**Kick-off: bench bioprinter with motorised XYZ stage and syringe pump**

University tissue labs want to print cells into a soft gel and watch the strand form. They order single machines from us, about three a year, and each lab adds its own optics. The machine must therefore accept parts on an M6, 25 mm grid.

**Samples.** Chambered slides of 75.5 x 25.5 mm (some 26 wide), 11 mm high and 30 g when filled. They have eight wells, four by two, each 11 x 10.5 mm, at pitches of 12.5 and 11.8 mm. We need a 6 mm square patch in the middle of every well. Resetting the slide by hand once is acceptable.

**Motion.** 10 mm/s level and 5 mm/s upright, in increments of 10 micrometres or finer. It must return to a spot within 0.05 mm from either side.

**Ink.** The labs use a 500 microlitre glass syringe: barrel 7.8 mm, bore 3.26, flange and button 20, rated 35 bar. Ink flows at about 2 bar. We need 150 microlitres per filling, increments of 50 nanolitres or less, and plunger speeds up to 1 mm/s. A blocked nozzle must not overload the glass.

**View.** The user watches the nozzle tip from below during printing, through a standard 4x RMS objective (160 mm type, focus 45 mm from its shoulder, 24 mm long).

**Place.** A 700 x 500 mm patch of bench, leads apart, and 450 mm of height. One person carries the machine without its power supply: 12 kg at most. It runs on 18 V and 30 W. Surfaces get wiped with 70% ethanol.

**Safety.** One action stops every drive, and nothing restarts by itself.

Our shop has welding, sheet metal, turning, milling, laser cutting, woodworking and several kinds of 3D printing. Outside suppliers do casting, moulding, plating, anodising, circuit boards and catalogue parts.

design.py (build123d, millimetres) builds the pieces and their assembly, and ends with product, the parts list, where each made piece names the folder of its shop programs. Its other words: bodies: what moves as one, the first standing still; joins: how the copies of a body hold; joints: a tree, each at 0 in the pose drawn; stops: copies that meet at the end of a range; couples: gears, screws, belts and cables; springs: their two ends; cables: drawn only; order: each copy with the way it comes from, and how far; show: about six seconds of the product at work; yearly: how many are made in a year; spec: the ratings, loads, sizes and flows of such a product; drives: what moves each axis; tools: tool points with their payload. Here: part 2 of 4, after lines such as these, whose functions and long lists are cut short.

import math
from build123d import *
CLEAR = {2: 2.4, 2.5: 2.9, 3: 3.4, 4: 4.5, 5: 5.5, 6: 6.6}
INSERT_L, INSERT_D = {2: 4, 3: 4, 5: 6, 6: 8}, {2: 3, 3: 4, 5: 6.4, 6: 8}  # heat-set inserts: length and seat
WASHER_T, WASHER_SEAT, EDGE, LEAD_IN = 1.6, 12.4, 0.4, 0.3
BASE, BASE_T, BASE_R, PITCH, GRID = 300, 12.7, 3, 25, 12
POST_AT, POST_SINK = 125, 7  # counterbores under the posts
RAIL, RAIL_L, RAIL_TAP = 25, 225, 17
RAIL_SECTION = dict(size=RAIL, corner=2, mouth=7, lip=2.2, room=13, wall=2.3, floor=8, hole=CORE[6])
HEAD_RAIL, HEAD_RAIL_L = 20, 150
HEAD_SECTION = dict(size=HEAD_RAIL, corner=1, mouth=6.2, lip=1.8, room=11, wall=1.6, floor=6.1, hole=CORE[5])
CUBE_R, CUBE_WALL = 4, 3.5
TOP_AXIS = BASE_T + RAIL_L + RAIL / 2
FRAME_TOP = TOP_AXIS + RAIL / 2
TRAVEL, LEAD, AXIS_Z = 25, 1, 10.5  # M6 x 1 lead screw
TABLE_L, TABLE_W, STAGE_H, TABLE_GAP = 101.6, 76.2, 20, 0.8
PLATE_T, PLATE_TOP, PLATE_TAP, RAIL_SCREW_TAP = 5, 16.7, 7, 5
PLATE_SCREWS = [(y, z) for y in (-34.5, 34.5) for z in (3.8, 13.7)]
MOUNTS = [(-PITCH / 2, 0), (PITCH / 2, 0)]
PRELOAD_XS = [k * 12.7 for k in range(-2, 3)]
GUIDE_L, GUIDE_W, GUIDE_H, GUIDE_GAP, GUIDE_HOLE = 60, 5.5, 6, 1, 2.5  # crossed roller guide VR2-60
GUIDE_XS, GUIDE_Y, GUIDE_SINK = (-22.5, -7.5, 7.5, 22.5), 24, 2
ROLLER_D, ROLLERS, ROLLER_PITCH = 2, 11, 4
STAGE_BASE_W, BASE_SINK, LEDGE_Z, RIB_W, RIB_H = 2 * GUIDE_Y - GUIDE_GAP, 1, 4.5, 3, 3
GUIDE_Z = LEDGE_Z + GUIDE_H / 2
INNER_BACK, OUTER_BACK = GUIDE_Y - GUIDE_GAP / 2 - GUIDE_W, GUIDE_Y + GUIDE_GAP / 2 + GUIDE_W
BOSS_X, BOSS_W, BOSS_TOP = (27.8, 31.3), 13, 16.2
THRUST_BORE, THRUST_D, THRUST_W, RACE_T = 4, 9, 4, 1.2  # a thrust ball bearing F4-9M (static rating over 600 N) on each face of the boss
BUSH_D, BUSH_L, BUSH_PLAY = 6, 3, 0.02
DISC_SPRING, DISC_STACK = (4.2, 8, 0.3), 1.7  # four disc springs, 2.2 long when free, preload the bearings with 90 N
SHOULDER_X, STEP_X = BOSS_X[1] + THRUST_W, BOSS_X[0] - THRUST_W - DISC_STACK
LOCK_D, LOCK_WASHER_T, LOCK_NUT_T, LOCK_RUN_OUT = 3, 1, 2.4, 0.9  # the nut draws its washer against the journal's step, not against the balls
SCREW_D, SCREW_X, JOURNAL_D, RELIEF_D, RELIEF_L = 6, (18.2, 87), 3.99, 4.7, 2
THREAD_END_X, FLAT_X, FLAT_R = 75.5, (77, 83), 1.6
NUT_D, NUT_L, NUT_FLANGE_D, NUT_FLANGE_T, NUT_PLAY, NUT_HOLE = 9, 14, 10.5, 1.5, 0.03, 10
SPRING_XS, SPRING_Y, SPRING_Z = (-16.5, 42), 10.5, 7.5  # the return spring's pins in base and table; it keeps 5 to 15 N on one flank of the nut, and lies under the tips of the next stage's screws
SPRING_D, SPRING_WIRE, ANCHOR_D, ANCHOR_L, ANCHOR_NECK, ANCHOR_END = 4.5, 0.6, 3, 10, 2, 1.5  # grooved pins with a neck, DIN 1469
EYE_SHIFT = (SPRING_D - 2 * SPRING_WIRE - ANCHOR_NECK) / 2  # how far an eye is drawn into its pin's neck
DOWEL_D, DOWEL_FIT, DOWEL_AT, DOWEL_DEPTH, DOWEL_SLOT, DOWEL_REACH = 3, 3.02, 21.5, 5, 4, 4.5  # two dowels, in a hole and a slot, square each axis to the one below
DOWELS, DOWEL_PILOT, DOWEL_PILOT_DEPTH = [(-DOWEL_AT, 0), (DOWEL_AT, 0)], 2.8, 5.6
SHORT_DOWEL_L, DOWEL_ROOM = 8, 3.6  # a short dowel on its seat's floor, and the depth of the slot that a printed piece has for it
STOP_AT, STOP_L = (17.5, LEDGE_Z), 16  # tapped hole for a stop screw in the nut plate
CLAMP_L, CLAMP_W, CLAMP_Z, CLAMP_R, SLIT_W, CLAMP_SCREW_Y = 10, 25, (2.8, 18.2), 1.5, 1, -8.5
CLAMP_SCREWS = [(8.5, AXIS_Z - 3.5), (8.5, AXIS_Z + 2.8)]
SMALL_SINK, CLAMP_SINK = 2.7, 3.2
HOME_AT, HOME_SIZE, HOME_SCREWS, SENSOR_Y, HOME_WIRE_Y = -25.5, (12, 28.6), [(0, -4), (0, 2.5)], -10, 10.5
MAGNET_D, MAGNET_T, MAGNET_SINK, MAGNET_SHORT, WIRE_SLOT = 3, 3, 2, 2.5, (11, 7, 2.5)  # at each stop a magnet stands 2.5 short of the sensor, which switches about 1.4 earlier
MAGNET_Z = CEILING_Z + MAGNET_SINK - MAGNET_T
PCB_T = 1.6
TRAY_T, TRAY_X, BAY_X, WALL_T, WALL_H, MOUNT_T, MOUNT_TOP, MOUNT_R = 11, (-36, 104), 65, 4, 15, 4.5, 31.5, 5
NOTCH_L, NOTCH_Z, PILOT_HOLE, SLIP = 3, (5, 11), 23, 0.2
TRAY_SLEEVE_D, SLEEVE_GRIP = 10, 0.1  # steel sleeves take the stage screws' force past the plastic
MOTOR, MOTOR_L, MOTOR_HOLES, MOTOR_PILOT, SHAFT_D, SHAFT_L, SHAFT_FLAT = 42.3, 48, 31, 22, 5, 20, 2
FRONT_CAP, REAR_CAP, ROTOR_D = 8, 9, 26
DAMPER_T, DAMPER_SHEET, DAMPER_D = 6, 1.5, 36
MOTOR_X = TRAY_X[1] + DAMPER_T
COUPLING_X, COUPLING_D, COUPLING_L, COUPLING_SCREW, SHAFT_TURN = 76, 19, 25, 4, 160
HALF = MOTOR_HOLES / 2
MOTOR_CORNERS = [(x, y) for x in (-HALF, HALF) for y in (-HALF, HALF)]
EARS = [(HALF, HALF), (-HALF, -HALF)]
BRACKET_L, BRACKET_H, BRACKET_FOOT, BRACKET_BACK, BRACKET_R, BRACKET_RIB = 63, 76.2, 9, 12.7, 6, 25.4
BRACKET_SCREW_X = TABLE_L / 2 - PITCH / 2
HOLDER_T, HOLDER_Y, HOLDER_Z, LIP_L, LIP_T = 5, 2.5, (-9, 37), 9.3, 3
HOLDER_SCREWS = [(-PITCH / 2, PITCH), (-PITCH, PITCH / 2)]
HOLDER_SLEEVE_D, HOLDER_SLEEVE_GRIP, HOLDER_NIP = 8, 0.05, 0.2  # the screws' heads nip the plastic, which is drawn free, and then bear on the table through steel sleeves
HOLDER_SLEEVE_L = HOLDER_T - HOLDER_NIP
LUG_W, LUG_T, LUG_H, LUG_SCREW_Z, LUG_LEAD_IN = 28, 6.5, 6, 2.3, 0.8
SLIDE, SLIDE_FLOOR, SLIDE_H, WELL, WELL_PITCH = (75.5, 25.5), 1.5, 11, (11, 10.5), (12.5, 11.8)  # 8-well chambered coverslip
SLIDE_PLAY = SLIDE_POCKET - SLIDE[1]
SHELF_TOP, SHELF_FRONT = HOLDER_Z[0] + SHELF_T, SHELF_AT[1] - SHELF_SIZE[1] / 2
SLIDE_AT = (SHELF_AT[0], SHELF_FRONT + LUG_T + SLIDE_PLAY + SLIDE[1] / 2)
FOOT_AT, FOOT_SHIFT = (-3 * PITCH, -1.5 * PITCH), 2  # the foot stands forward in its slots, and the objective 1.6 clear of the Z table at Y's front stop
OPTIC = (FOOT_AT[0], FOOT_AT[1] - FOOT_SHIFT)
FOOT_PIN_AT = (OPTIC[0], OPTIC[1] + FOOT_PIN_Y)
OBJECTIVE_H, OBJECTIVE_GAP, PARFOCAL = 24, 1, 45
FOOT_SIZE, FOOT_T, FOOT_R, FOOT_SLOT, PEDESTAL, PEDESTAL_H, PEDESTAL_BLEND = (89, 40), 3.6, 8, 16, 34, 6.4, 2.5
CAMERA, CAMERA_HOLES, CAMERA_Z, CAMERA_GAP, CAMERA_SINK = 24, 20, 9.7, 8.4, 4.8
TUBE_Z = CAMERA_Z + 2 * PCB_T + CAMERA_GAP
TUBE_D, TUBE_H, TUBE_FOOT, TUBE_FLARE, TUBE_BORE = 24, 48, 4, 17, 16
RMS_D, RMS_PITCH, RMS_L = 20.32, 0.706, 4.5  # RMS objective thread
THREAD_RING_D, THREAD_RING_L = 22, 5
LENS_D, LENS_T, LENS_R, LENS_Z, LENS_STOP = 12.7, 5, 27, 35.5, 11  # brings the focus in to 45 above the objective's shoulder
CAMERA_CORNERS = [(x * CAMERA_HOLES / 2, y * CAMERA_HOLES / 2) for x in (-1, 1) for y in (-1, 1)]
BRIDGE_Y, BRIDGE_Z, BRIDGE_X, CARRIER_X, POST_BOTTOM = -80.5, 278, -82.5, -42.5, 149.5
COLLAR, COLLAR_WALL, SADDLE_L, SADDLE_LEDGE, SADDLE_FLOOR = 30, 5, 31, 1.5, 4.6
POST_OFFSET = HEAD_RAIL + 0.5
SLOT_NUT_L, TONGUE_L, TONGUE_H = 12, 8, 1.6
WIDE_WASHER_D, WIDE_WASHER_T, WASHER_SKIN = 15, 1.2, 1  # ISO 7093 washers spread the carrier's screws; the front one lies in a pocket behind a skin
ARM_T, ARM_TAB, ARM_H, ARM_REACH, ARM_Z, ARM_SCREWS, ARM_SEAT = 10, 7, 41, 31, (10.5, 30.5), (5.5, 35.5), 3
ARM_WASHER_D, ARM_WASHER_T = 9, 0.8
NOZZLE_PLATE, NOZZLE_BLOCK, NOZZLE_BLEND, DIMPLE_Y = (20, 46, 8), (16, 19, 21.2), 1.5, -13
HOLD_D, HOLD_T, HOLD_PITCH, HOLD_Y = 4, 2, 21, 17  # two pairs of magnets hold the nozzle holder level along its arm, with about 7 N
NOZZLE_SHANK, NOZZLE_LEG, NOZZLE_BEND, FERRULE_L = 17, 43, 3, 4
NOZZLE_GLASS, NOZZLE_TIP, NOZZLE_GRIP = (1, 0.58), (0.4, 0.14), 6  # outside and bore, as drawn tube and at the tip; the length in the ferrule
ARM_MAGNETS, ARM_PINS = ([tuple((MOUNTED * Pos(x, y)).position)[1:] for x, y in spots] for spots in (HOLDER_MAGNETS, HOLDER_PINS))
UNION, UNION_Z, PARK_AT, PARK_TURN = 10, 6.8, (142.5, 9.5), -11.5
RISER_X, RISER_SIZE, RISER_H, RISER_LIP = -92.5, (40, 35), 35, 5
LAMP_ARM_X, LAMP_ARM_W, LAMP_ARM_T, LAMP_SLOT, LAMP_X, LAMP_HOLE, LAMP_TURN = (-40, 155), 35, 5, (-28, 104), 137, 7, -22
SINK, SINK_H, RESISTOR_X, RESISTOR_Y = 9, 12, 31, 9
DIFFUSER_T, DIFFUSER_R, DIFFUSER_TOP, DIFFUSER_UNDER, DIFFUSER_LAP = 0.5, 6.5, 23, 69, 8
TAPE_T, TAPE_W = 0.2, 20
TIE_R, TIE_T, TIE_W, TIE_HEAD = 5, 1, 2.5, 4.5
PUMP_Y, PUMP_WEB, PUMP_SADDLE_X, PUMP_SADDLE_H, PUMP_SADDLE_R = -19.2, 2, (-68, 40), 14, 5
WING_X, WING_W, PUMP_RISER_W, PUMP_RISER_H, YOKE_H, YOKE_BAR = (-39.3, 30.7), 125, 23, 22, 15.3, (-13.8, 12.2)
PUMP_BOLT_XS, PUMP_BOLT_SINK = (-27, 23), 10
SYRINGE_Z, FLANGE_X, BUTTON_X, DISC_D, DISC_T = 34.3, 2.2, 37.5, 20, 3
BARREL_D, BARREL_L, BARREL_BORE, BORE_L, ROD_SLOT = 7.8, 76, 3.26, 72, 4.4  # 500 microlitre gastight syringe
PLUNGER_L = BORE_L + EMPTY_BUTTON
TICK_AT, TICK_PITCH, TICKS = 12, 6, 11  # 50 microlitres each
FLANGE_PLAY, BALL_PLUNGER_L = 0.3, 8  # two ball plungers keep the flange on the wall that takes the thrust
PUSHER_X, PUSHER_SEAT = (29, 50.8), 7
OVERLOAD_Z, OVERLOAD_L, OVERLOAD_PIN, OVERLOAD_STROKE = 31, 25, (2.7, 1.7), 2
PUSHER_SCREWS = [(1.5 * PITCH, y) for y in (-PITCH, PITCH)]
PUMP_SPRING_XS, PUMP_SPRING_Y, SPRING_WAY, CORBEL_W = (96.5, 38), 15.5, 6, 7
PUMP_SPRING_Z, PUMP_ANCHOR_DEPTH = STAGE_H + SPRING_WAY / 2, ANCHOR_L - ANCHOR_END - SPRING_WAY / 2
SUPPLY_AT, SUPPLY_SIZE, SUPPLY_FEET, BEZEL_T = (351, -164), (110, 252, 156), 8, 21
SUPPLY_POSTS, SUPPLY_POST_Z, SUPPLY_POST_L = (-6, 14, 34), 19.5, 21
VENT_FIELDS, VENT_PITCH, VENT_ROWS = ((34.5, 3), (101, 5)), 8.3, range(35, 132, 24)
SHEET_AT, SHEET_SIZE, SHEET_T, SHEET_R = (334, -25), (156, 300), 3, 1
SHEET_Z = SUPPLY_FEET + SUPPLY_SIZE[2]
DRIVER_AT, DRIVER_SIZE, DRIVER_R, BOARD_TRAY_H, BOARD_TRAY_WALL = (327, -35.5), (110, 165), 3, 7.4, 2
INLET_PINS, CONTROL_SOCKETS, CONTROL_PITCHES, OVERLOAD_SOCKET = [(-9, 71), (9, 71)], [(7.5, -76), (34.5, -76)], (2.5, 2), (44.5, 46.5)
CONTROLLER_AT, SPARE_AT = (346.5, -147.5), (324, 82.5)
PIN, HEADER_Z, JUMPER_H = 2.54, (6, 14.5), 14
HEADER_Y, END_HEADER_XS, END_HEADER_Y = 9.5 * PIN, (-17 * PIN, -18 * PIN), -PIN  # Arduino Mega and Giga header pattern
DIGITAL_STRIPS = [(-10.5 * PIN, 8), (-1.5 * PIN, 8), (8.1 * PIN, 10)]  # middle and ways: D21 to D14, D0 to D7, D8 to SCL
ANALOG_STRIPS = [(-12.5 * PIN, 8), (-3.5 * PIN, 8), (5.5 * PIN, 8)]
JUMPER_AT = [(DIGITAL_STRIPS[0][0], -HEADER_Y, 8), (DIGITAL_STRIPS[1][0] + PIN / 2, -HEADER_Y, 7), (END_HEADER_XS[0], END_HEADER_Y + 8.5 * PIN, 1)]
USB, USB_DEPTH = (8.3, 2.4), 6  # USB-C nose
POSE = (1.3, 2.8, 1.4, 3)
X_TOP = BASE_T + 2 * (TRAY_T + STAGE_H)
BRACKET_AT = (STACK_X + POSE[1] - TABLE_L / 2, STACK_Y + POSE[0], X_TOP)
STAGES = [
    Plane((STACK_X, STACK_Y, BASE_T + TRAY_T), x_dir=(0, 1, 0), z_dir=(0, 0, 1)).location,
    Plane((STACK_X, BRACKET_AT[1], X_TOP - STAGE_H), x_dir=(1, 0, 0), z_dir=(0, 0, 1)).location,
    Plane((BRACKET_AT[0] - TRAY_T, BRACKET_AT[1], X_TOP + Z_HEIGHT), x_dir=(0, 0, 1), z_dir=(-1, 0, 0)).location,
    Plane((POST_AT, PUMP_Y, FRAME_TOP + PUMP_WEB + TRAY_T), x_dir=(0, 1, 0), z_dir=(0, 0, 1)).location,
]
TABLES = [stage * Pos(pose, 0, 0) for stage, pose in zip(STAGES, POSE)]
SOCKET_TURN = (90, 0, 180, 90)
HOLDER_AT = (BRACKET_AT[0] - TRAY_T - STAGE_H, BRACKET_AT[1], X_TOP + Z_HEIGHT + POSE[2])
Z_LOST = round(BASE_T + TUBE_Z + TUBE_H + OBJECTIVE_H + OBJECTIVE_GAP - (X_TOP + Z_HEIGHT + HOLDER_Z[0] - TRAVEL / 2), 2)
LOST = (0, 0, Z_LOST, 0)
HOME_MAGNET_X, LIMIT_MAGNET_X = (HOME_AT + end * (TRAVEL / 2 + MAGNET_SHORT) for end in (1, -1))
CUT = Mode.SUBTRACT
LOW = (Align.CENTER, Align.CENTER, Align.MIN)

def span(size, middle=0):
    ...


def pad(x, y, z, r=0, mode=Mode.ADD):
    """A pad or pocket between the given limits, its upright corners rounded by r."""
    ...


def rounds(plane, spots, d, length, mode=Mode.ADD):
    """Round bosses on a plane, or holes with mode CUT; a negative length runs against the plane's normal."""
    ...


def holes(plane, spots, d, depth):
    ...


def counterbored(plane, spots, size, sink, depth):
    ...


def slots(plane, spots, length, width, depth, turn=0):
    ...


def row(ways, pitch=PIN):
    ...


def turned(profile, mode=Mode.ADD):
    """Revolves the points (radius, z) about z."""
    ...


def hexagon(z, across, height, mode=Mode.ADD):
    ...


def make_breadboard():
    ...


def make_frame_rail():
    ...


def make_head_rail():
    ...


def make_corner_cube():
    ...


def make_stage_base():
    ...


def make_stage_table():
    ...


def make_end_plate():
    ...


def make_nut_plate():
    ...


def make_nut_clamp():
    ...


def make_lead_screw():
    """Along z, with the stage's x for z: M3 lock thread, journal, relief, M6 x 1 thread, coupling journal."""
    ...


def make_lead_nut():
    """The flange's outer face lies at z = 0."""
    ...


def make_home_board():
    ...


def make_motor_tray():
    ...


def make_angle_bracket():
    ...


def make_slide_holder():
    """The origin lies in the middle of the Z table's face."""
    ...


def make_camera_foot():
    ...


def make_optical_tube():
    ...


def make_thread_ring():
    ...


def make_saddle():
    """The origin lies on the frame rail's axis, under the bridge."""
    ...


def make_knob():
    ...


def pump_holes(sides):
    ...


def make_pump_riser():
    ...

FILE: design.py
# ---- Bought: fasteners
def make_cap_screw(d, length):
    head, key = {2: (3.8, 1.5), 2.5: (4.5, 2), 3: (5.5, 2.5), 4: (7, 3), 5: (8.5, 4), 6: (10, 5)}[d]
    c = d / 10
    with BuildPart() as part:
        turned([(0, -length), (d / 2 - c, -length), (d / 2, c - length), (d / 2, 0), (head / 2, 0), (head / 2, d - c), (head / 2 - c, d), (0, d)])
        hexagon(d, key, -0.55 * d, CUT)
    return part.part


def make_button_screw(d, length):
    head, high, key = {3: (5.7, 1.65, 2), 6: (10.5, 3.3, 4)}[d]
    with BuildPart() as part:
        turned([(0, -length), (d / 2, -length), (d / 2, 0), (head / 2, 0), (head / 2, 0.15 * high), (0.42 * head, 0.55 * high), (0.24 * head, high), (0, high)])
        hexagon(high, key, -0.6 * high, CUT)
    return part.part


def make_set_screw(d, length):
    c = d / 8
    with BuildPart() as part:
        turned([(0, -length), (d / 2 - c, -length), (d / 2, c - length), (d / 2, 0), (0, 0)])
        hexagon(0, d / 2, -0.6 * d, CUT)
    return part.part


def make_stud(d, length):
    with BuildPart() as part:
        rounds(Plane.XY, [(0, 0)], d, -length)
    return part.part


def make_hex_nut(d, across, height):
    with BuildPart() as part:
        hexagon(0, across, height)
        Hole(d / 2)
    return part.part


def make_ring(bore, outside, height):
    """Washers, sleeves and spacers; with a negative height, heat-set inserts."""
    with BuildPart() as part:
        turned([(bore / 2, 0), (outside / 2, 0), (outside / 2, height), (bore / 2, height)])
    return part.part


def make_insert(d):
    return make_ring(d, INSERT_D[d], -INSERT_L[d])


def make_dowel(length):
    with BuildPart() as part:
        Cylinder(DOWEL_D / 2, length, align=LOW)
        chamfer(part.edges().filter_by(GeomType.CIRCLE), LEAD_IN)
    return part.part


def make_spring_plunger(d, length, pin_d, pin_l):
    """A threaded sleeve with its sprung ball or pin as fitted; the tip lies at z = 0."""
    with BuildPart() as part:
        turned([(0, 0), (pin_d / 4, 0), (pin_d / 2, min(pin_l, pin_d / 4) - 0.05), (pin_d / 2, pin_l), (d / 2, pin_l), (d / 2, pin_l + length), (0, pin_l + length)])
        pad(span(d), span(d / 6), (pin_l + length - d / 5, pin_l + length), mode=CUT)
    return part.part


def make_slot_nut(d, section):
    """A sliding T-nut; z = 0 is the rail's face, and the slot runs along x."""
    neck, lip, wide, low = section["mouth"] / 2 - 0.1, section["lip"], section["room"] / 2 - 0.8, section["floor"] - 1
    knee = lip + section["wall"]
    side = [(neck, -0.4), (neck, -lip), (wide, -lip), (wide, -knee), (wide - low + knee + 0.4, -low)]
    with BuildPart() as part:
        with BuildSketch(Plane.YZ):
            Polygon(*reversed(side), *[(-y, z) for y, z in side], align=None)
        extrude(amount=SLOT_NUT_L / 2, both=True)
        Hole(d / 2)
    return part.part


# ---- Bought: guides, bearings and drive
def make_guide_rail():
    """Its back lies at y = 0, its V looks toward +y and its counterbores toward +z."""
    mouth = ROLLER_D / math.sqrt(2) - GUIDE_GAP / 2
    with BuildPart() as part:
        with BuildSketch(Plane.YZ):
            Rectangle(GUIDE_W, GUIDE_H, align=(Align.MIN, Align.CENTER))
            Polygon((GUIDE_W - mouth, 0), (GUIDE_W, -mouth), (GUIDE_W, mouth), align=None, mode=CUT)
        extrude(amount=GUIDE_L / 2, both=True)
        for end in (-1, 1):
            rounds(Plane.YZ.offset(end * GUIDE_L / 2), [(GUIDE_HOLE, 0)], 3.6, end * 1.3)
        counterbored(Plane.XY.offset(GUIDE_H / 2), [(x, GUIDE_HOLE) for x in GUIDE_XS], 2, GUIDE_SINK, -GUIDE_H)
    return part.part


def make_roller_cage():
    with BuildPart() as part:
        Box(ROLLERS * ROLLER_PITCH, 0.4, GUIDE_H - 0.6)
        for k in range(ROLLERS):
            with Locations(((k - ROLLERS // 2) * ROLLER_PITCH, 0, 0)):
                Cylinder(ROLLER_D / 2 - 0.01, ROLLER_D - 0.1, rotation=(45 if k % 2 else -45, 0, 0))
    return part.part


def make_turning_race():
    """The fixed race lies under it, from z = 0."""
    bore, rim, race = THRUST_BORE / 2, THRUST_D / 2, THRUST_W - RACE_T
    with BuildPart() as part:
        turned([(bore + 0.5, RACE_T), (rim - 0.4, RACE_T), (rim - 0.4, race), (rim, race), (rim, THRUST_W), (bore, THRUST_W), (bore, race), (bore + 0.5, race)])
    return part.part


def make_disc_springs():
    """Four in series, as fitted."""
    (bore, rim, thick), high, land = DISC_SPRING, DISC_STACK / 4, 0.3
    inner, outer, cone = bore / 2, rim / 2, high - thick
    rising = [(inner, 0), (inner + land, 0), (outer, cone), (outer, high + thick), (inner + land, 2 * high), (outer, 2 * high + cone), (outer, 3 * high + thick), (inner + land, 4 * high)]
    falling = [(inner, 4 * high), (inner, 3 * high + cone), (outer - land, 3 * high), (inner, 2 * high + thick), (inner, high + cone), (outer - land, high), (inner, thick)]
    with BuildPart() as part:
        turned(rising + falling)
    return part.part


def make_spring_anchor():
    """Its neck lies at z = 0, its grooved end toward -z."""
    pin, neck, half, foot = ANCHOR_D / 2, ANCHOR_NECK / 2, SPRING_WIRE / 2 + 0.1, ANCHOR_END - ANCHOR_L
    with BuildPart() as part:
        turned([(0, foot), (pin - LEAD_IN, foot), (pin, foot + LEAD_IN), (pin, -half), (neck, -half), (neck, half), (pin, half), (pin, ANCHOR_END), (0, ANCHOR_END)])
    return part.part


def make_return_spring(length):
    inside = SPRING_D - 2 * SPRING_WIRE
    coils = EYE_SHIFT + inside / 2
    with BuildPart() as part:
        rounds(Plane.YZ.offset(coils), [(0, 0)], SPRING_D, length - 2 * coils)
        holes(Plane.YZ.offset(coils + SPRING_WIRE), [(0, 0)], inside, length - 2 * (coils + SPRING_WIRE))
        pad((coils + SPRING_WIRE, length - coils - SPRING_WIRE), span(0.2), (0, SPRING_D), mode=CUT)
        with BuildSketch():
            with Locations((EYE_SHIFT, 0), (length - EYE_SHIFT, 0)):
                Circle(SPRING_D / 2 - 0.02)
                Circle(inside / 2 + 0.02, mode=CUT)
        extrude(amount=SPRING_WIRE / 2, both=True)
    return part.part


def make_magnet(d, thick):
    with BuildPart() as part:
        Cylinder(d / 2, thick, align=LOW)
    return part.part


def make_coupling():
    with BuildPart() as part:
        Cylinder(COUPLING_D / 2, COUPLING_L, align=LOW)
        chamfer(part.edges().filter_by(GeomType.CIRCLE), 0.5)
        holes(Plane.XY, [(0, 0)], THRUST_BORE, COUPLING_L / 2)
        holes(Plane.XY.offset(COUPLING_L), [(0, 0)], SHAFT_D, -COUPLING_L / 2)
        for z in (8.9, 11.1, 13.3, 15.5):
            turned([(4.5, z), (COUPLING_D, z), (COUPLING_D, z + 0.6), (4.5, z + 0.6)], CUT)
        for z in (COUPLING_SCREW, COUPLING_L - COUPLING_SCREW):
            holes(Plane.YZ, [(0, z)], 4, COUPLING_D)
            holes(Plane.XZ, [(0, z)], 4, COUPLING_D)
    return part.part


def motor_slice(z, corner):
    """A length of the motor's square body, with its corners cut off."""
    with BuildSketch(Plane.XY.offset(z[0])) as outline:
        Rectangle(MOTOR, MOTOR)
        chamfer(outline.vertices(), corner)
    extrude(outline.sketch, z[1] - z[0])


def make_motor_stator():
    """Both caps and the eight-pole stack; the mounting face lies at z = 0."""
    stack = (REAR_CAP - MOTOR_L, -FRONT_CAP)
    with BuildPart() as part:
        motor_slice((-FRONT_CAP, 0), 3.5)
        motor_slice(stack, 5.5)
        motor_slice((-MOTOR_L, stack[0]), 3.5)
        rounds(Plane.XY, [(0, 0)], MOTOR_PILOT, 2)
        with BuildSketch(Plane.XY.offset(stack[0] - 4)):
            RegularPolygon(18.2, 8, major_radius=False, rotation=22.5)
        extrude(amount=stack[1] - stack[0] + 8, mode=CUT)
        with BuildSketch(Plane.XY.offset(stack[0])):
            with PolarLocations(15.5, 8):
                Rectangle(6, 3.4)
            with PolarLocations(13.2, 8):
                Rectangle(1.6, 8.4)
            Circle(ROTOR_D / 2 + 0.15, mode=CUT)
        extrude(amount=stack[1] - stack[0])
        holes(Plane.XY.offset(-4), [(0, 0)], 16, 5)
        holes(Plane.XY.offset(5 - MOTOR_L), [(0, 0)], 16, -4)
        holes(Plane.XY, [(0, 0)], 8, 2)
        holes(Plane.XY, MOTOR_CORNERS, 3, -MOTOR_L)
        holes(Plane.XY.offset(-MOTOR_L), MOTOR_CORNERS, 5.8, 2.2)
    return part.part


def make_motor_winding():
    stack = (REAR_CAP - MOTOR_L, -FRONT_CAP)
    with BuildPart() as part:
        with BuildSketch(Plane.XY.offset(stack[0] - 3)):
            with PolarLocations(16, 8):
                Rectangle(3.6, 9.5)
        extrude(amount=stack[1] - stack[0] + 6)
        turned([(15.5, stack[0] - 3), (16.5, stack[0] - 3), (16.5, stack[0] - 2), (15.5, stack[0] - 2)])
        with BuildSketch(Plane.XY.offset(stack[0])):
            with PolarLocations(16, 8):
                Rectangle(3.6, 3.4)
        extrude(amount=stack[1] - stack[0], mode=CUT)
    return part.part


def make_motor_rotor():
    low, high, middle, shaft, cup = REAR_CAP - MOTOR_L, -FRONT_CAP, (REAR_CAP - MOTOR_L - FRONT_CAP) / 2, SHAFT_D / 2, ROTOR_D / 2
    with BuildPart() as part:
        turned([(0, 1.5 - MOTOR_L), (shaft, 1.5 - MOTOR_L), (shaft, low), (cup, low), (cup, middle - 1), (cup - 2, middle - 1), (cup - 2, middle + 1),
                (cup, middle + 1), (cup, high), (shaft, high), (shaft, SHAFT_L - 0.4), (shaft - 0.4, SHAFT_L), (0, SHAFT_L)])
        pad((SHAFT_FLAT, SHAFT_D), span(SHAFT_D), (5, SHAFT_L), mode=CUT)
    return part.part


def make_motor_tie_screw():
    with BuildPart() as part:
        turned([(0, 0), (2.7, 0), (2.7, 2.2), (1.5, 2.2), (1.5, MOTOR_L - 5), (0, MOTOR_L - 5)])
        pad(span(3), span(0.7), (0, 1), mode=CUT)
        pad(span(0.7), span(3), (0, 1), mode=CUT)
    return part.part


def make_motor_socket():
    """JST PH, six ways, on the rear cap."""
    with BuildPart() as part:
        pad(span(16), (MOTOR / 2, MOTOR / 2 + 4), span(7, REAR_CAP / 2 - MOTOR_L))
        pad(span(14), (MOTOR / 2 + 0.5, MOTOR / 2 + 4), span(4.6, REAR_CAP / 2 - MOTOR_L), mode=CUT)
    return part.part


def make_damper_flange(threaded):
    with BuildPart() as part:
        with BuildSketch():
            Circle(DAMPER_D / 2)
            SlotCenterToCenter(MOTOR_HOLES * math.sqrt(2) - 8, 17, rotation=45)
        extrude(amount=DAMPER_SHEET)
        if threaded:
            rounds(Plane.XY, EARS, 5.5, -2)
        holes(Plane.XY, [(0, 0)], PILOT_HOLE if threaded else MOTOR_PILOT + 0.2, DAMPER_SHEET)
        holes(Plane.XY.offset(DAMPER_SHEET), EARS, 3 if threaded else CLEAR[3], -DAMPER_T)
    return part.part


# ---- Bought: optics, fluid path and lamp
def make_camera_board(lower):
    with BuildPart() as part:
        pad(span(CAMERA), span(CAMERA), (0, PCB_T), 2)
        holes(Plane.XY, CAMERA_CORNERS, 2.2, PCB_T)
        pad(span(8), span(8), (PCB_T, PCB_T + 1))
        if lower:
            pad(span(14), (5, 9), (PCB_T, PCB_T + CAMERA_GAP))
            for x, y in ((-6, -8.5), (-1, -8), (1.2, -8), (6, -7.5), (-4.3, -10.5), (4.3, -10.5)):
                pad(span(1.6, x), span(0.9, y), (PCB_T, PCB_T + 0.6))
            pad(span(9), (-CAMERA / 2 - 1, -5), (-3.2, 0))
            pad(span(USB[0]), (-CAMERA / 2 - 1, USB_DEPTH - CAMERA / 2 - 1), span(USB[1], -1.6), mode=CUT)
    return part.part


def make_usb_plug():
    """USB-C; it points along +y, and the socket's mouth lies at y = 0."""
    with BuildPart() as part:
        with BuildSketch(Plane.XZ.offset(1.5)):
            RectangleRounded(12, 6.4, 2.5)
        extrude(amount=19.5)
        chamfer(part.faces().sort_by(Axis.Y)[0].edges(), 1)
        rounds(Plane.XZ.offset(21), [(0, 0)], 5.6, 10)
        pad(span(USB[0]), (-1.5, USB_DEPTH), span(USB[1] + 0.04))
    return part.part


def make_objective():
    with BuildPart() as part:
        turned([(7, -RMS_L), (RMS_D / 2, -RMS_L), (RMS_D / 2, 0), (12.3, 0), (12.3, 13), (11.8, 14), (11, 14), (11, 22.5), (10.5, 23), (6, OBJECTIVE_H),
                (4.5, OBJECTIVE_H), (4.5, 23), (0, 23.4), (0, 10), (7, 10)])
    return part.part


def make_tube_lens():
    with BuildPart() as part:
        Cylinder(LENS_D / 2, LENS_T, align=LOW)
        with Locations((0, 0, LENS_T - LENS_R)):
            Sphere(LENS_R, mode=Mode.INTERSECT)
    return part.part


def make_slide():
    with BuildPart() as part:
        pad(span(SLIDE[0]), span(SLIDE[1]), (0, SLIDE_FLOOR), 1.5)
        pad(span(4 * WELL_PITCH[0] + 1.5), span(SLIDE[1]), (SLIDE_FLOOR, SLIDE_H), 1)
        with BuildSketch(Plane.XY.offset(0.4)):
            with GridLocations(*WELL_PITCH, 4, 2):
                RectangleRounded(*WELL, 0.8)
        extrude(amount=SLIDE_H, mode=CUT)
        for side in (-1, 1):
            pad(span(7, side * WELL_PITCH[0] / 2), (SLIDE[1] / 2 - 1, SLIDE[1] / 2), (SLIDE_H, SLIDE_H + 1.5))
    return part.part


def make_support_bath():
    with BuildPart() as part:
        pad(span(WELL[0]), span(WELL[1]), (0, 4.5), 0.8)
    return part.part


def make_syringe_barrel():
    """Along z toward the tip, from the middle of the flange."""
    with BuildPart() as part:
        turned([(BARREL_BORE / 2, DISC_T / 2), (BARREL_D / 2, DISC_T / 2), (BARREL_D / 2, BARREL_L), (0.4, BARREL_L), (0.4, BORE_L), (BARREL_BORE / 2, BORE_L)])
        for k in range(TICKS):
            pad((BARREL_D / 2 - 0.2, BARREL_D), span(BARREL_D), span(0.3, TICK_AT + k * TICK_PITCH), mode=CUT)
    return part.part


def make_syringe_nut():
    with BuildPart() as part:
        turned([(0.4, 0), (4.6, 0), (4.6, 3), (4, 3), (4, 4), (4.6, 4), (4.6, 9.4), (4, 10), (0.85, 10), (0.85, 4), (0.4, 4)])
        with BuildSketch(Plane.XY.offset(4)):
            with PolarLocations(4.7, 18):
                Rectangle(0.6, 0.6, rotation=45)
        extrude(amount=6, mode=CUT)
    return part.part


def make_syringe_plunger():
    tip = BARREL_BORE / 2 - 0.02
    with BuildPart() as part:
        turned([(0, -DISC_T / 2), (1.5, -DISC_T / 2), (1.5, PLUNGER_L - 4), (tip, PLUNGER_L - 4), (tip, PLUNGER_L), (0, PLUNGER_L)])
    return part.part

def make_union():
    """Along y, from the face at which the tube enters."""
    length = NOZZLE_BLOCK[1]
    with BuildPart() as part:
        pad(span(UNION), (0, length), span(UNION))
        rounds(Plane.XZ, [(0, 0)], 7.5, 6)
        rounds(Plane.XZ.offset(-length), [(0, 0)], 7, -FERRULE_L)
        holes(Plane.XZ.offset(6), [(0, 0)], 0.6, -length - 10)
        holes(Plane.XZ.offset(-length - FERRULE_L), [(0, 0)], 0.96, NOZZLE_GRIP)
        holes(Plane.XZ.offset(6), [(0, 0)], 4.5, -3)
        holes(Plane.XZ.offset(6), [(0, 0)], 1.7, -10)
    return part.part


def make_nozzle():
    """The shank runs along z from the ferrule's face; the pulled leg points along -x."""
    (outside, bore), (tip, tip_bore), straight = NOZZLE_GLASS, NOZZLE_TIP, NOZZLE_SHANK - NOZZLE_BEND
    with BuildPart() as part:
        with BuildSketch(Plane.XY.offset(straight)) as section:
            Circle(outside / 2)
            Circle(bore / 2, mode=CUT)
        extrude(section.sketch, -straight - NOZZLE_GRIP)
        revolve(section.sketch, Axis((-NOZZLE_BEND, 0, straight), (0, -1, 0)), 90)
        with BuildSketch(Plane.XY.offset(NOZZLE_SHANK)) as leg:
            Polygon((-NOZZLE_BEND, bore / 2), (-NOZZLE_BEND, outside / 2), (-NOZZLE_LEG, tip / 2), (-NOZZLE_LEG, tip_bore / 2), align=None)
        revolve(leg.sketch, Axis((0, 0, NOZZLE_SHANK), (1, 0, 0)))
    return part.part


def make_heat_sink():
    with BuildPart() as part:
        pad(span(SINK), span(SINK), (0, SINK_H))
        with BuildSketch(Plane.XY.offset(2.5)):
            with GridLocations(2.6, 0, 3, 1):
                Rectangle(1.5, SINK)
        extrude(amount=SINK_H, mode=CUT)
    return part.part


def make_led():
    with BuildPart() as part:
        turned([(0, 0), (3.3, 0), (3.3, -2.5), (2.6, -2.5), (2.4, -3.8), (1.4, -4.9), (0, -5.2)])
    return part.part


def make_resistors():
    """Three axial resistors side by side, glued flat to their heat sink."""
    with BuildPart() as part:
        pad((0.6, 1.8), span(SINK), (0, SINK))
        rounds(Plane.XZ.offset(SINK / 2), [(0, z) for z in (1.6, 4.5, 7.4)], 3.2, -SINK)
    return part.part


# ---- Bought: tapes and what they hold
def make_tape_band(corners, width=TAPE_W):
    """A turn of tape round the given outline."""
    with BuildPart() as part:
        with BuildSketch():
            inside = Polygon(*corners, align=None)
            offset(amount=TAPE_T)
            add(inside, mode=CUT)
        extrude(amount=width / 2, both=True)
    return part.part


def make_tape_flag(r, width):
    return make_tape_band([(r * math.cos(k * math.pi / 3), r * math.sin(k * math.pi / 3)) for k in range(6)], width)


def make_cable_tie():
    """Drawn tight round the harness, with its tail cut off; the head lies along x."""
    with BuildPart() as part:
        with BuildSketch():
            Circle(TIE_R + TIE_T)
            Circle(TIE_R, mode=CUT)
        extrude(amount=TIE_W / 2, both=True)
        pad((TIE_R, TIE_R + TIE_HEAD), span(TIE_HEAD), span(TIE_HEAD), 1)
    return part.part


def make_arm_tape():
    """In the nozzle arm's coordinates; it is pierced for the holder's dowels."""
    with BuildPart() as part:
        pad((-ARM_T - TAPE_T, -ARM_T), (-HEAD_RAIL / 2, ARM_REACH), ARM_Z)
        holes(Plane.YZ.offset(-ARM_T), ARM_PINS, DOWEL_FIT, -TAPE_T)
    return part.part


def make_tape_patch(length, width):
    with BuildPart() as part:
        Box(length, width, TAPE_T, align=LOW)
    return part.part


def make_tweezers():
    with BuildPart() as part:
        with BuildSketch(Plane.YZ):
            Polygon((-4.5, 0), (-4.5, -38), (-0.6, -62), (0.6, -62), (4.5, -38), (4.5, 0), align=None)
        extrude(amount=-3)
        pad((-2.1, -0.9), span(10), (-62, -12), mode=CUT)
    return part.part


# ---- Bought: bench supply and controller
def make_supply_case():
    """The origin lies on the bench, under the middle of the front."""
    width, depth, high = SUPPLY_SIZE
    low, top = SUPPLY_FEET, SUPPLY_FEET + high
    vents = [(first + k * VENT_PITCH, z) for first, columns in VENT_FIELDS for k in range(columns) for z in VENT_ROWS]
    with BuildPart() as part:
        with BuildSketch(Plane.XZ.offset(-BEZEL_T)):
            with Locations((0, low + high / 2)):
                RectangleRounded(width, high, 3)
        extrude(amount=BEZEL_T - depth)
        pad(span(width - 3), (BEZEL_T, depth - 2), (low + 2, top - 2), mode=CUT)
        slots(Plane.YZ.offset(-width), vents, 19, 2.6, 2 * width, 90)
        rounds(Plane.YZ.offset(-width / 2), [(134, 14), (226, 14), (240, 41), (240, 139)], 6, -1.5)
        rounds(Plane.XY, [(x, y) for x in (-40, 40) for y in (40, depth - 25)], 16, low)
    return part.part


def make_supply_front():
    width, _, high = SUPPLY_SIZE
    low, top = SUPPLY_FEET, SUPPLY_FEET + high
    with BuildPart() as part:
        pad(span(width + 1), (0, BEZEL_T), (low - 1, top), 2)
        pad(span(width + 1), (-2, BEZEL_T), (84, top), 2)
        pad(span(102), (-2, -1), (88, 153), mode=CUT)
        with BuildSketch(Plane.XZ):
            Polygon((-30, 0), (width, 0), (width, 33), (-19, 33), (-30, low), align=None)
        extrude(amount=-3, mode=CUT)
        power = [(-38.5, 20)]
        holes(Plane.XZ, power, 15, -1)
        rounds(Plane.XZ.offset(-1), power, 12, 4)
        knobs = [(-25, 57), (30, 57)]
        with BuildSketch(Plane.XZ):
            with Locations(*knobs):
                Circle(9.5)
                with PolarLocations(10, 8):
                    Circle(1.3, mode=CUT)
        extrude(amount=14)
        posts = [(x, SUPPLY_POST_Z) for x in SUPPLY_POSTS]
        rounds(Plane.XZ.offset(-3), posts, 12, SUPPLY_POST_L)
        holes(Plane.XZ.offset(SUPPLY_POST_L - 3), posts, 4, -16)
    return part.part


def make_supply_display():
    with BuildPart() as part:
        pad(span(102), (-2, -1), (88, 153))
    return part.part


def make_supply_transformer():
    with BuildPart() as part:
        pad(span(96), (28, 150), (SUPPLY_FEET + 2, 145), 8)
    return part.part


def make_banana_plug():
    with BuildPart() as part:
        turned([(0, -14), (2, -14), (2, 0), (4.3, 0), (4.3, 14), (5, 15), (5, 25), (2.2, 25), (2.2, 19), (0, 19)])
    return part.part


def make_lead_clip():
    """A crocodile clip in its boot, lying along x; its jaws bite a pin at the origin."""
    with BuildPart() as part:
        for x, width, high in ((2, 5, 4), (-14, 10, 10), (-36, 12, 13), (-42, 8, 8), (-56, 6, 6)):
            with BuildSketch(Plane.YZ.offset(x)):
                with Locations((0, high / 2)):
                    RectangleRounded(width, high, width / 3)
        loft(ruled=True)
        pad((-3, 2), span(2.6), (0, 10), mode=CUT)
    return part.part


def make_controller_tray():
    with BuildPart() as part:
        pad(span(107), span(56), (0, 6), 3)
        pad(span(102), span(53.6), (4.4, 6), 1, CUT)
    return part.part


def make_controller_board():
    with BuildPart() as part:
        pad(span(101.6), span(53.3), (4.4, 6), 1)
        pad((-12, 2), span(14), (6, 7.2))
    return part.part


def make_controller_headers():
    with BuildPart() as part:
        foot = (HEADER_Z[0], HEADER_Z[0] + 0.5)
        pad(span(2 * PIN, sum(END_HEADER_XS) / 2), span(2 * HEADER_Y + PIN), foot)
        pad(span(2 * PIN, sum(END_HEADER_XS) / 2), span(18 * PIN, END_HEADER_Y), HEADER_Z)
        sockets = [(x, END_HEADER_Y + y) for x in END_HEADER_XS for y in row(18)]
        for y, strips in ((-HEADER_Y, DIGITAL_STRIPS), (HEADER_Y, ANALOG_STRIPS)):
            pad((END_HEADER_XS[0], strips[-1][0]), span(PIN, y), foot)
            for x, ways in strips:
                pad(span(ways * PIN, x), span(PIN, y), HEADER_Z)
                sockets += [(x + pin, y) for pin in row(ways)]
        holes(Plane.XY.offset(HEADER_Z[1]), sockets, 0.8, -6)
    return part.part


def make_controller_ports():
    with BuildPart() as part:
        pad((37, 52), (6, 20), (6, 13))
        pad((44, 52), (-15, 6), (6, 9.2))
        pad((52 - USB_DEPTH, 52), span(USB[0], -8), span(USB[1], 7.6), mode=CUT)
    return part.part


def make_jumper_plug(ways):
    with BuildPart() as part:
        pad(span(ways * PIN), span(PIN), (0, JUMPER_H))
        rounds(Plane.XY, [(pin, 0) for pin in row(ways)], 0.8, -6)
    return part.part


def make_spare_board():
    with BuildPart() as part:
        pad(span(82), span(55), (0, 9), 1)
        pad(span(82), span(2.5), (7, 9), mode=CUT)
        for side in (-1, 1):
            pad(span(82), span(0.8, side * 18), (8.2, 9), mode=CUT)
    return part.part


# ---- Placing
def seat(at, way, across=None):
    """A place whose z points along way."""
    return Plane(at, x_dir=across, z_dir=way).location


def spot(place, x=0, y=0, z=0):
    return [round(v, 3) for v in (place * Pos(x, y, z)).position]


def way(place, x=0, y=0, z=0):
    return [round(b - a, 3) for a, b in zip(spot(place), spot(place, x, y, z))]


UP, DOWN, RIGHT, LEFT, BACK, FRONT = (0, 0, 1), (0, 0, -1), (1, 0, 0), (-1, 0, 0), (0, 1, 0), (0, -1, 0)
QUARTERS = [Rot(0, 0, 90 * k) for k in range(4)]
CUBES = [turn * Pos(POST_AT, POST_AT, TOP_AXIS) for turn in QUARTERS]
SHAFTS = [stage * seat((0, 0, AXIS_Z), RIGHT, BACK) * Rot(0, 0, SHAFT_TURN) for stage in STAGES]
DAMPERS = [stage * seat((MOTOR_X, 0, AXIS_Z), LEFT, BACK) for stage in STAGES]
MOTORS = [damper * Rot(0, 0, turn) for damper, turn in zip(DAMPERS, SOCKET_TURN)]
BEARINGS = [Pos(0, 0, BOSS_X[0]) * Rot(180, 0, 0), Pos(0, 0, BOSS_X[1])]
SIDES = [Rot(0, 0, 0), Rot(0, 0, 180)]
INNER_RAILS = [side * Pos(0, INNER_BACK, GUIDE_Z) for side in SIDES]
OUTER_RAILS = [side * Pos(0, OUTER_BACK, GUIDE_Z) * Rot(180, 0, 0) for side in SIDES]
GUIDE_SCREWS = [Pos(x, GUIDE_HOLE, GUIDE_H / 2 - GUIDE_SINK) for x in GUIDE_XS]
PLATES = [side * Pos(TABLE_L / 2 - PLATE_T, 0, 0) for side in SIDES]
COUPLING_SCREWS = [((r + 6) * x, (r + 6) * y, COUPLING_X + z, x, y)
                   for z, flat, shaft in ((COUPLING_SCREW, FLAT_R, JOURNAL_D / 2), (COUPLING_L - COUPLING_SCREW, SHAFT_FLAT, SHAFT_D / 2))
                   for r, x, y in ((flat, 1, 0), (shaft, 0, -1))]
PUMP, PUMP_TABLE = STAGES[3], TABLES[3]
FIXED_PINS = [stage * Pos(SPRING_XS[0], SPRING_Y, SPRING_Z) for stage in STAGES[:3]] + [PUMP * seat((PUMP_SPRING_XS[0], PUMP_SPRING_Y, PUMP_SPRING_Z), UP, LEFT)]
RIDING_PINS = [place * seat((SPRING_XS[1], SPRING_Y, SPRING_Z), DOWN) for place in TABLES[:3]] + [PUMP_TABLE * seat((PUMP_SPRING_XS[1], PUMP_SPRING_Y, PUMP_SPRING_Z), DOWN)]
SPRING_SPANS = [math.dist(spot(fixed), spot(riding)) for fixed, riding in zip(FIXED_PINS, RIDING_PINS)]
BRACKET, HOLDER, SCOPE = Pos(BRACKET_AT), Pos(HOLDER_AT), Pos(*OPTIC, BASE_T)
SLIDE_PLACE = HOLDER * Pos(*SLIDE_AT, SHELF_TOP)
LUG_FACE = SLIDE_PLACE * seat((0, SHELF_FRONT - SLIDE_AT[1], LUG_SCREW_Z), FRONT)
SADDLE, CARRIER = Pos(-POST_AT, BRIDGE_Y, TOP_AXIS), Pos(CARRIER_X, BRIDGE_Y, BRIDGE_Z)
CARRIER_FACE, CARRIER_BACK = CARRIER * seat((0, -POST_OFFSET - COLLAR / 2, 0), FRONT), CARRIER * seat((0, COLLAR / 2, 0), BACK)
KNOB = Pos(-POST_AT, BRIDGE_Y, BRIDGE_Z + COLLAR / 2)
POST = Pos(CARRIER_X, BRIDGE_Y - POST_OFFSET, POST_BOTTOM)
ARM = POST * Pos(-HEAD_RAIL / 2, 0, 0)
PARK = Pos(*PARK_AT, X_TOP - STAGE_H + AXIS_Z + MOTOR / 2) * Rot(0, 0, PARK_TURN)
UNION_PLACE = PARK * Pos(0, NOZZLE_PLATE[1] / 2 - NOZZLE_BLOCK[1], UNION_Z + UNION / 2)
RISER = Pos(RISER_X, POST_AT, FRAME_TOP)
LAMP = RISER * Pos(0, 0, RISER_H) * Rot(0, 0, LAMP_TURN)
LAMP_TOP = LAMP * Pos(0, 0, LAMP_ARM_T)
YOKE_SEATS = [PUMP * Pos(x, y, PUMP_RISER_H + YOKE_H - PUMP_BOLT_SINK) for x, y in pump_holes((-1, 1))]
PUSHER_SEATS = [PUMP_TABLE * Pos(x, y, STAGE_H + PUSHER_SEAT) for x, y in PUSHER_SCREWS]
BARREL = PUMP * seat((FLANGE_X, 0, SYRINGE_Z), LEFT, BACK)
OVERLOAD = PUMP_TABLE * seat((BUTTON_X + DISC_T / 2, 0, OVERLOAD_Z), RIGHT)
PLUNGER = PUMP_TABLE * seat((BUTTON_X, 0, SYRINGE_Z), LEFT)
SUPPLY, SHEET = Pos(*SUPPLY_AT, 0), Pos(*SHEET_AT, SHEET_Z)
BOARD_TRAY = Pos(*DRIVER_AT, SHEET_Z + SHEET_T)
BOARD = BOARD_TRAY * Pos(0, 0, BOARD_TRAY_H)
CONTROLLER = Pos(*CONTROLLER_AT, SHEET_Z + SHEET_T)
POSTS = [SUPPLY * seat((x, 3, SUPPLY_POST_Z), FRONT) for x in SUPPLY_POSTS]
CLIPS = [BOARD * Pos(x, y, PCB_T) * Rot(0, 0, turn) for (x, y), turn in zip(INLET_PINS, (18, 162))]
JUMPERS = [CONTROLLER * Pos(x, y, HEADER_Z[1]) for x, y, _ in JUMPER_AT]
SLEEVE_D, SLEEVE_Y = 11, POST_AT - RAIL / 2 - 6
SQUARE = [(x * RAIL / 2, y * RAIL / 2) for x, y in ((1, -1), (1, 1), (-1, 1), (-1, -1))]

# The harness climbs the right rear post, runs forward under the top rail and hangs down beside the supply
POST_RUN = [(126, SLEEVE_Y, 72), (124.5, SLEEVE_Y, 120), (124.5, SLEEVE_Y, 192), (124.5, 70, 228), (126, 12, 228)]
BARE_RUN = [(146, -45, 224), (171, -80, 196), (175, -88, 153), (176, -90, 134)]
BENCH_RUN = [(177, -92, 120), (196, -108, 72), (224, -127, 33), (250, -145, 13)]
HARNESS = POST_RUN + BARE_RUN + BENCH_RUN
LOOPS = [HARNESS + [(246, -165, 8), (214, -160, 9), (182, -192, 8), (168, -186, 12), (196, -140, 10), (215, -99, 46), (215, -100, 107), (222, -88, 150), (238, -70, 186), (255, -72, 218)],
         HARNESS + [(262, -158, 17), (259, -162, 44), (260, -171, 78), (264, -180, 120), (266, -184, 152), (262, -185, 186), (258, -172, 212), (268, -135, 220)],
         HARNESS + [(256, -168, 8), (236, -174, 7), (224, -124, 9), (220, -97, 11), (196, -82, 44), (186, -82, 78), (192, -84, 109), (213, -85, 157), (238, -85, 194), (266, -78, 226)],
         [(150, 70, 240), (152, -5, 228), (183, -55, 203), (194, -62, 178), (190, -66, 148), (198, -56, 140), (208, -52, 168), (226, -50, 192), (250, -48, 222)]]
FLAG_AT, FLAG_R = [(0, -3), (1, -6), (2, -2), (0, -9), (2, -8), (0, -15)], 7  # which loop, and which of its points
LAMP_FLAGS = [((21, 12, 9), (14, 12, 23)), ((7, -8, 3), (12, -6, 12))]  # the ends of the two tape tags on the lamp's wires

if __name__ == "__main__":
    frame_rail, head_rail, cube, tray = make_frame_rail(), make_head_rail(), make_corner_cube(), make_motor_tray()
    stage_base, table, end_plate, nut_plate, clamp = make_stage_base(), make_stage_table(), make_end_plate(), make_nut_plate(), make_nut_clamp()
    lead_screw, lead_nut, home_board, magnet = make_lead_screw(), make_lead_nut(), make_home_board(), make_magnet(MAGNET_D, MAGNET_T)
    guide, cage, fixed_race, turning_race = make_guide_rail(), make_roller_cage(), make_ring(THRUST_BORE + 0.2, THRUST_D, RACE_T), make_turning_race()
    bush, disc_springs, lock_washer, anchor = make_ring(THRUST_BORE + BUSH_PLAY, BUSH_D, BUSH_L), make_disc_springs(), make_ring(3.2, 9, LOCK_WASHER_T), make_spring_anchor()
    tray_sleeve, shelf_sleeve = (make_ring(6.4, TRAY_SLEEVE_D, BASE_SINK - TRAY_T - web) for web in (0, PUMP_WEB))
    dowel = {length: make_dowel(length) for length in (SHORT_DOWEL_L, 12, 20)}
    holder_sleeve, wide_washer, arm_washer = make_ring(6.4, HOLDER_SLEEVE_D, HOLDER_SLEEVE_L), make_ring(5.3, WIDE_WASHER_D, WIDE_WASHER_T), make_ring(4.3, ARM_WASHER_D, ARM_WASHER_T)
    ball_plunger = make_spring_plunger(3, BALL_PLUNGER_L, 1.5, FLANGE_PLAY)
    stator, winding, rotor, tie, socket = make_motor_stator(), make_motor_winding(), make_motor_rotor(), make_motor_tie_screw(), make_motor_socket()
    motor_bearing, coupling, rubber = make_ring(SHAFT_D + 0.04, 16, 5), make_coupling(), make_ring(PILOT_HOLE + 1, DAMPER_D, DAMPER_T - 2 * DAMPER_SHEET)
    plain_flange, tapped_flange, riser, sink = make_damper_flange(False), make_damper_flange(True), make_pump_riser(), make_heat_sink()
    cap = {size: make_cap_screw(*size) for size in ((2, 6), (2, 8), (2, 20), (2.5, 8), (2.5, 12), (3, 6), (3, 8), (3, 10), (4, 8), (5, 10), (5, 20), (6, 12), (6, 16), (6, 20), (6, 25), (6, 40))}
    grub = {size: make_set_screw(*size) for size in ((3, 4), (3, 6), (3, 10), (4, 6), (4, STOP_L))}
    button = {size: make_button_screw(*size) for size in ((3, 5), (6, 16))}
    insert = {d: make_insert(d) for d in INSERT_L}
    slot_nut = {6: make_slot_nut(6, RAIL_SECTION), 5: make_slot_nut(5, HEAD_SECTION), 4: make_slot_nut(4, HEAD_SECTION)}
    lock_nut, washer, standoff, hold = make_hex_nut(LOCK_D, 5.5, LOCK_NUT_T), make_ring(6.4, 12, WASHER_T), make_ring(2.2, 3.4, CAMERA_GAP), make_magnet(HOLD_D, HOLD_T)
    usb_plug, banana, clip, post_ring = make_usb_plug(), make_banana_plug(), make_lead_clip(), make_ring(12, 18, 1.5)
    flag, lamp_flag, diffuser_tape = make_tape_flag(FLAG_R, 30), make_tape_flag(3, 11), make_tape_patch(18, 2 * DIFFUSER_R + DIFFUSER_T)
    cable_tape = make_tape_band(SQUARE + [(-5, -RAIL / 2 - SLEEVE_D - 1.5), (4, -RAIL / 2 - SLEEVE_D - 1.5)])

    assembly = Compound(children=[
        Location() * make_breadboard(),  # Breadboard-1
        *[turn * Pos(POST_AT, POST_AT, BASE_T) * frame_rail for turn in QUARTERS],  # Frame rail
        *[turn * seat((-RAIL_L / 2, POST_AT, TOP_AXIS), RIGHT, BACK) * frame_rail for turn in QUARTERS],  # Frame rail
        *[place * cube for place in CUBES],  # Corner cube
        *[place * seat(Vector(v) * (CUBE_WALL - RAIL / 2), v) * button[6, 16] for place in CUBES for v in (RIGHT, BACK, UP)],  # Cube screw
        *[turn * seat((POST_AT, POST_AT, POST_SINK), DOWN) * cap[6, 20] for turn in QUARTERS],  # Post screw

        *[stage * tray for stage in STAGES[:3]],  # Motor tray
        *[stage * Pos(x, y, -BASE_SINK) * tray_sleeve for stage in STAGES[:3] for x, y in MOUNTS],  # Tray sleeve
        *[stage * stage_base for stage in STAGES],  # Stage base
        *[stage * Pos(x, y, -TRAY_T - DOWEL_REACH) * dowel[20] for stage in STAGES[:3] for x, y in DOWELS],  # Stage dowel
        *[stage * Pos(x, y, LEDGE_Z) * cap[6, 25] for stage in STAGES for x, y in MOUNTS],  # Stage screw
        *[stage * rail * guide for stage in STAGES for rail in INNER_RAILS],  # Base rail
        *[place * rail * guide for place in TABLES for rail in OUTER_RAILS],  # Table rail
        *[stage * Pos(pose / 2, y, GUIDE_Z) * cage for stage, pose in zip(STAGES, POSE) for y in (GUIDE_Y, -GUIDE_Y)],  # Roller cage
        *[stage * rail * at * cap[2, 8] for stage in STAGES for rail in INNER_RAILS for at in GUIDE_SCREWS],  # Base rail screw
        *[place * rail * at * cap[2, 8] for place in TABLES for rail in OUTER_RAILS for at in GUIDE_SCREWS],  # Table rail screw
        *[place * table for place in TABLES],  # Stage table
        *[place * seat((x, -OUTER_BACK - 6, GUIDE_Z), FRONT) * grub[3, 6] for place in TABLES for x in PRELOAD_XS],  # Preload screw
        *[place * Pos(HOME_MAGNET_X - lost, SENSOR_Y, MAGNET_Z) * magnet for place, lost in zip(TABLES, LOST)],  # Home magnet
        *[place * Pos(LIMIT_MAGNET_X, SENSOR_Y, MAGNET_Z) * magnet for place in TABLES],  # Limit magnet
        *[place * anchor for place in FIXED_PINS],  # Base spring pin
        *[place * anchor for place in RIDING_PINS],  # Table spring pin
        FIXED_PINS[0] * make_return_spring(SPRING_SPANS[0]),  # Y return spring-1
        FIXED_PINS[1] * make_return_spring(SPRING_SPANS[1]),  # X return spring-1
        FIXED_PINS[2] * make_return_spring(SPRING_SPANS[2]),  # Z return spring-1
        FIXED_PINS[3] * make_return_spring(SPRING_SPANS[3]),  # Pump return spring-1
        TABLES[2] * PLATES[0] * seat((STOP_L - Z_LOST, *STOP_AT), RIGHT) * grub[4, STOP_L],  # Z stop screw-1
        TABLES[2] * PLATES[0] * seat((PLATE_T, *STOP_AT), RIGHT, BACK) * make_hex_nut(4, 7, 3.2),  # Z stop nut-1
        *[place * PLATES[0] * nut_plate for place in TABLES],  # Nut plate
        *[place * PLATES[1] * end_plate for place in TABLES],  # End plate
        *[place * plate * seat((PLATE_T - SMALL_SINK, y, z), RIGHT) * cap[2.5, 8] for place in TABLES for plate in PLATES for y, z in PLATE_SCREWS],  # Plate screw
        *[place * Pos(TABLE_L / 2, 0, 0) * clamp for place in TABLES],  # Nut clamp
        *[place * seat((TABLE_L / 2 + CLAMP_L - SMALL_SINK, y, z), RIGHT) * cap[2.5, 12] for place in TABLES for y, z in CLAMP_SCREWS],  # Clamp fixing screw
        *[place * Pos((TABLE_L + CLAMP_L) / 2, CLAMP_SCREW_Y, CLAMP_Z[1] - CLAMP_SINK) * cap[3, 10] for place in TABLES],  # Clamp screw
        *[place * seat((TABLE_L / 2 + CLAMP_L + NUT_FLANGE_T, 0, AXIS_Z), LEFT) * lead_nut for place in TABLES],  # Lead nut
        *[shaft * lead_screw for shaft in SHAFTS],  # Lead screw
        *[shaft * Pos(0, 0, (sum(BOSS_X) - BUSH_L) / 2) * bush for shaft in SHAFTS],  # Screw bush
        *[shaft * at * fixed_race for shaft in SHAFTS for at in BEARINGS],  # Bearing fixed race
        *[shaft * at * turning_race for shaft in SHAFTS for at in BEARINGS],  # Bearing turning race
        *[shaft * Pos(0, 0, STEP_X) * disc_springs for shaft in SHAFTS],  # Bearing disc springs
        *[shaft * Pos(0, 0, STEP_X - LOCK_WASHER_T) * lock_washer for shaft in SHAFTS],  # Bearing washer
        *[shaft * Pos(0, 0, STEP_X - LOCK_WASHER_T - LOCK_NUT_T) * lock_nut for shaft in SHAFTS],  # Bearing nut with thread lock
        *[shaft * Pos(0, 0, COUPLING_X) * coupling for shaft in SHAFTS],  # Coupling
        *[shaft * seat((x, y, z), (u, v, 0)) * grub[4, 6] for shaft in SHAFTS for x, y, z, u, v in COUPLING_SCREWS],  # Coupling set screw
        *[stage * Pos(HOME_AT, 0, LEDGE_Z) * home_board for stage in STAGES],  # Home switch board
        *[stage * Pos(HOME_AT + x, y, LEDGE_Z + PCB_T) * cap[2, 6] for stage in STAGES for x, y in HOME_SCREWS],  # Home board screw
        *[motor * stator for motor in MOTORS],  # Motor stator
        *[motor * winding for motor in MOTORS],  # Motor winding
        *[motor * socket for motor in MOTORS],  # Motor socket
        *[motor * Pos(0, 0, z) * motor_bearing for motor in MOTORS for z in (-4, 1 - MOTOR_L)],  # Motor bearing

        *[motor * Pos(x, y, -MOTOR_L) * tie for motor in MOTORS for x, y in MOTOR_CORNERS],  # Motor tie screw
        *[shaft * Pos(0, 0, MOTOR_X) * Rot(180, 0, 0) * rotor for shaft in SHAFTS],  # Motor rotor
        *[damper * Rot(0, 0, 90) * plain_flange for damper in DAMPERS],  # Damper motor flange
        *[damper * Pos(0, 0, DAMPER_SHEET) * rubber for damper in DAMPERS],  # Damper rubber
        *[damper * Pos(0, 0, DAMPER_T - DAMPER_SHEET) * tapped_flange for damper in DAMPERS],  # Damper tray flange
        *[damper * Pos(k * HALF, -k * HALF, DAMPER_SHEET) * button[3, 5] for damper in DAMPERS for k in (-1, 1)],  # Motor screw
        *[damper * Pos(k * HALF, k * HALF, DAMPER_T + MOUNT_T) * cap[3, 8] for damper in DAMPERS for k in (-1, 1)],  # Damper screw

        BRACKET * make_angle_bracket(),  # Angle bracket-1
        *[BRACKET * Pos(BRACKET_SCREW_X, y, BRACKET_FOOT) * cap[6, 16] for y in (-PITCH, PITCH)],  # Bracket screw
        *[BRACKET * Pos(TABLE_L / 2, side * DOWEL_AT, -DOWEL_REACH) * dowel[12] for side in (-1, 1)],  # Bracket dowel
        HOLDER * make_slide_holder(),  # Slide holder-1
        HOLDER * seat((DOWEL_DEPTH, -DOWEL_AT, 0), LEFT) * dowel[SHORT_DOWEL_L],  # Table dowel-1
        *[HOLDER * seat((0, y, z), LEFT) * holder_sleeve for y, z in HOLDER_SCREWS],  # Holder sleeve
        *[HOLDER * seat((-HOLDER_T, y, z), LEFT) * cap[6, 12] for y, z in HOLDER_SCREWS],  # Holder screw
        LUG_FACE * insert[3],  # Insert M3-1
        LUG_FACE * Pos(0, 0, 10 - LUG_T - SLIDE_PLAY) * grub[3, 10],  # Slide set screw-1
        SLIDE_PLACE * make_slide(),  # Chambered slide-1
        SLIDE_PLACE * Pos(-WELL_PITCH[0] / 2, -WELL_PITCH[1] / 2, 0.4) * make_support_bath(),  # Support bath-1

        Pos(*FOOT_PIN_AT, BASE_T - DOWEL_DEPTH) * dowel[SHORT_DOWEL_L],  # Foot stop pin-1
        SCOPE * make_camera_foot(),  # Camera foot-1
        *[SCOPE * Pos(k * 1.5 * PITCH, FOOT_SHIFT, FOOT_T) * washer for k in (-1, 1)],  # Foot washer
        *[SCOPE * Pos(k * 1.5 * PITCH, FOOT_SHIFT, FOOT_T + WASHER_T) * cap[6, 16] for k in (-1, 1)],  # Foot screw
        SCOPE * Pos(0, 0, CAMERA_Z) * make_camera_board(True),  # Camera USB board-1
        SCOPE * Pos(0, 0, TUBE_Z - PCB_T) * make_camera_board(False),  # Camera sensor board-1
        *[SCOPE * Pos(x, y, CAMERA_Z + PCB_T) * standoff for x, y in CAMERA_CORNERS],  # Camera standoff
        SCOPE * Pos(0, -CAMERA / 2 - 1, CAMERA_Z - 1.6) * usb_plug,  # Camera plug-1
        *[SCOPE * seat((x, y, CAMERA_SINK), DOWN) * cap[2, 20] for x, y in CAMERA_CORNERS],  # Camera screw
        SCOPE * Pos(0, 0, TUBE_Z) * make_optical_tube(),  # Optical tube-1
        *[SCOPE * seat((x, y, TUBE_Z), DOWN) * insert[2] for x, y in CAMERA_CORNERS],  # Insert M2
        SCOPE * Pos(0, 0, TUBE_Z + LENS_Z) * make_tube_lens(),  # Tube lens-1
        SCOPE * Pos(0, 0, TUBE_Z + TUBE_H - THREAD_RING_L) * make_thread_ring(),  # Thread ring-1
        SCOPE * Pos(0, 0, TUBE_Z + TUBE_H) * make_objective(),  # Objective-1

        SADDLE * make_saddle(),  # Saddle-1
        SADDLE * seat((0, 0, -RAIL / 2), DOWN, BACK) * slot_nut[6],  # Slot nut M6-1
        SADDLE * seat((0, 0, -RAIL / 2 - SADDLE_FLOOR), DOWN) * washer,  # Saddle washer-1
        SADDLE * seat((0, 0, -RAIL / 2 - SADDLE_FLOOR - WASHER_T), DOWN) * cap[6, 12],  # Saddle screw-1
        seat((BRIDGE_X - HEAD_RAIL_L / 2, BRIDGE_Y, BRIDGE_Z), RIGHT, BACK) * head_rail,  # Head rail-1
        KNOB * make_knob(),  # Knob-1
        KNOB * Rot(180, 0, 0) * insert[5],  # Insert M5-1
        KNOB * Pos(0, 0, INSERT_L[5]) * make_stud(5, 16),  # Knob stud with nylon patch-1
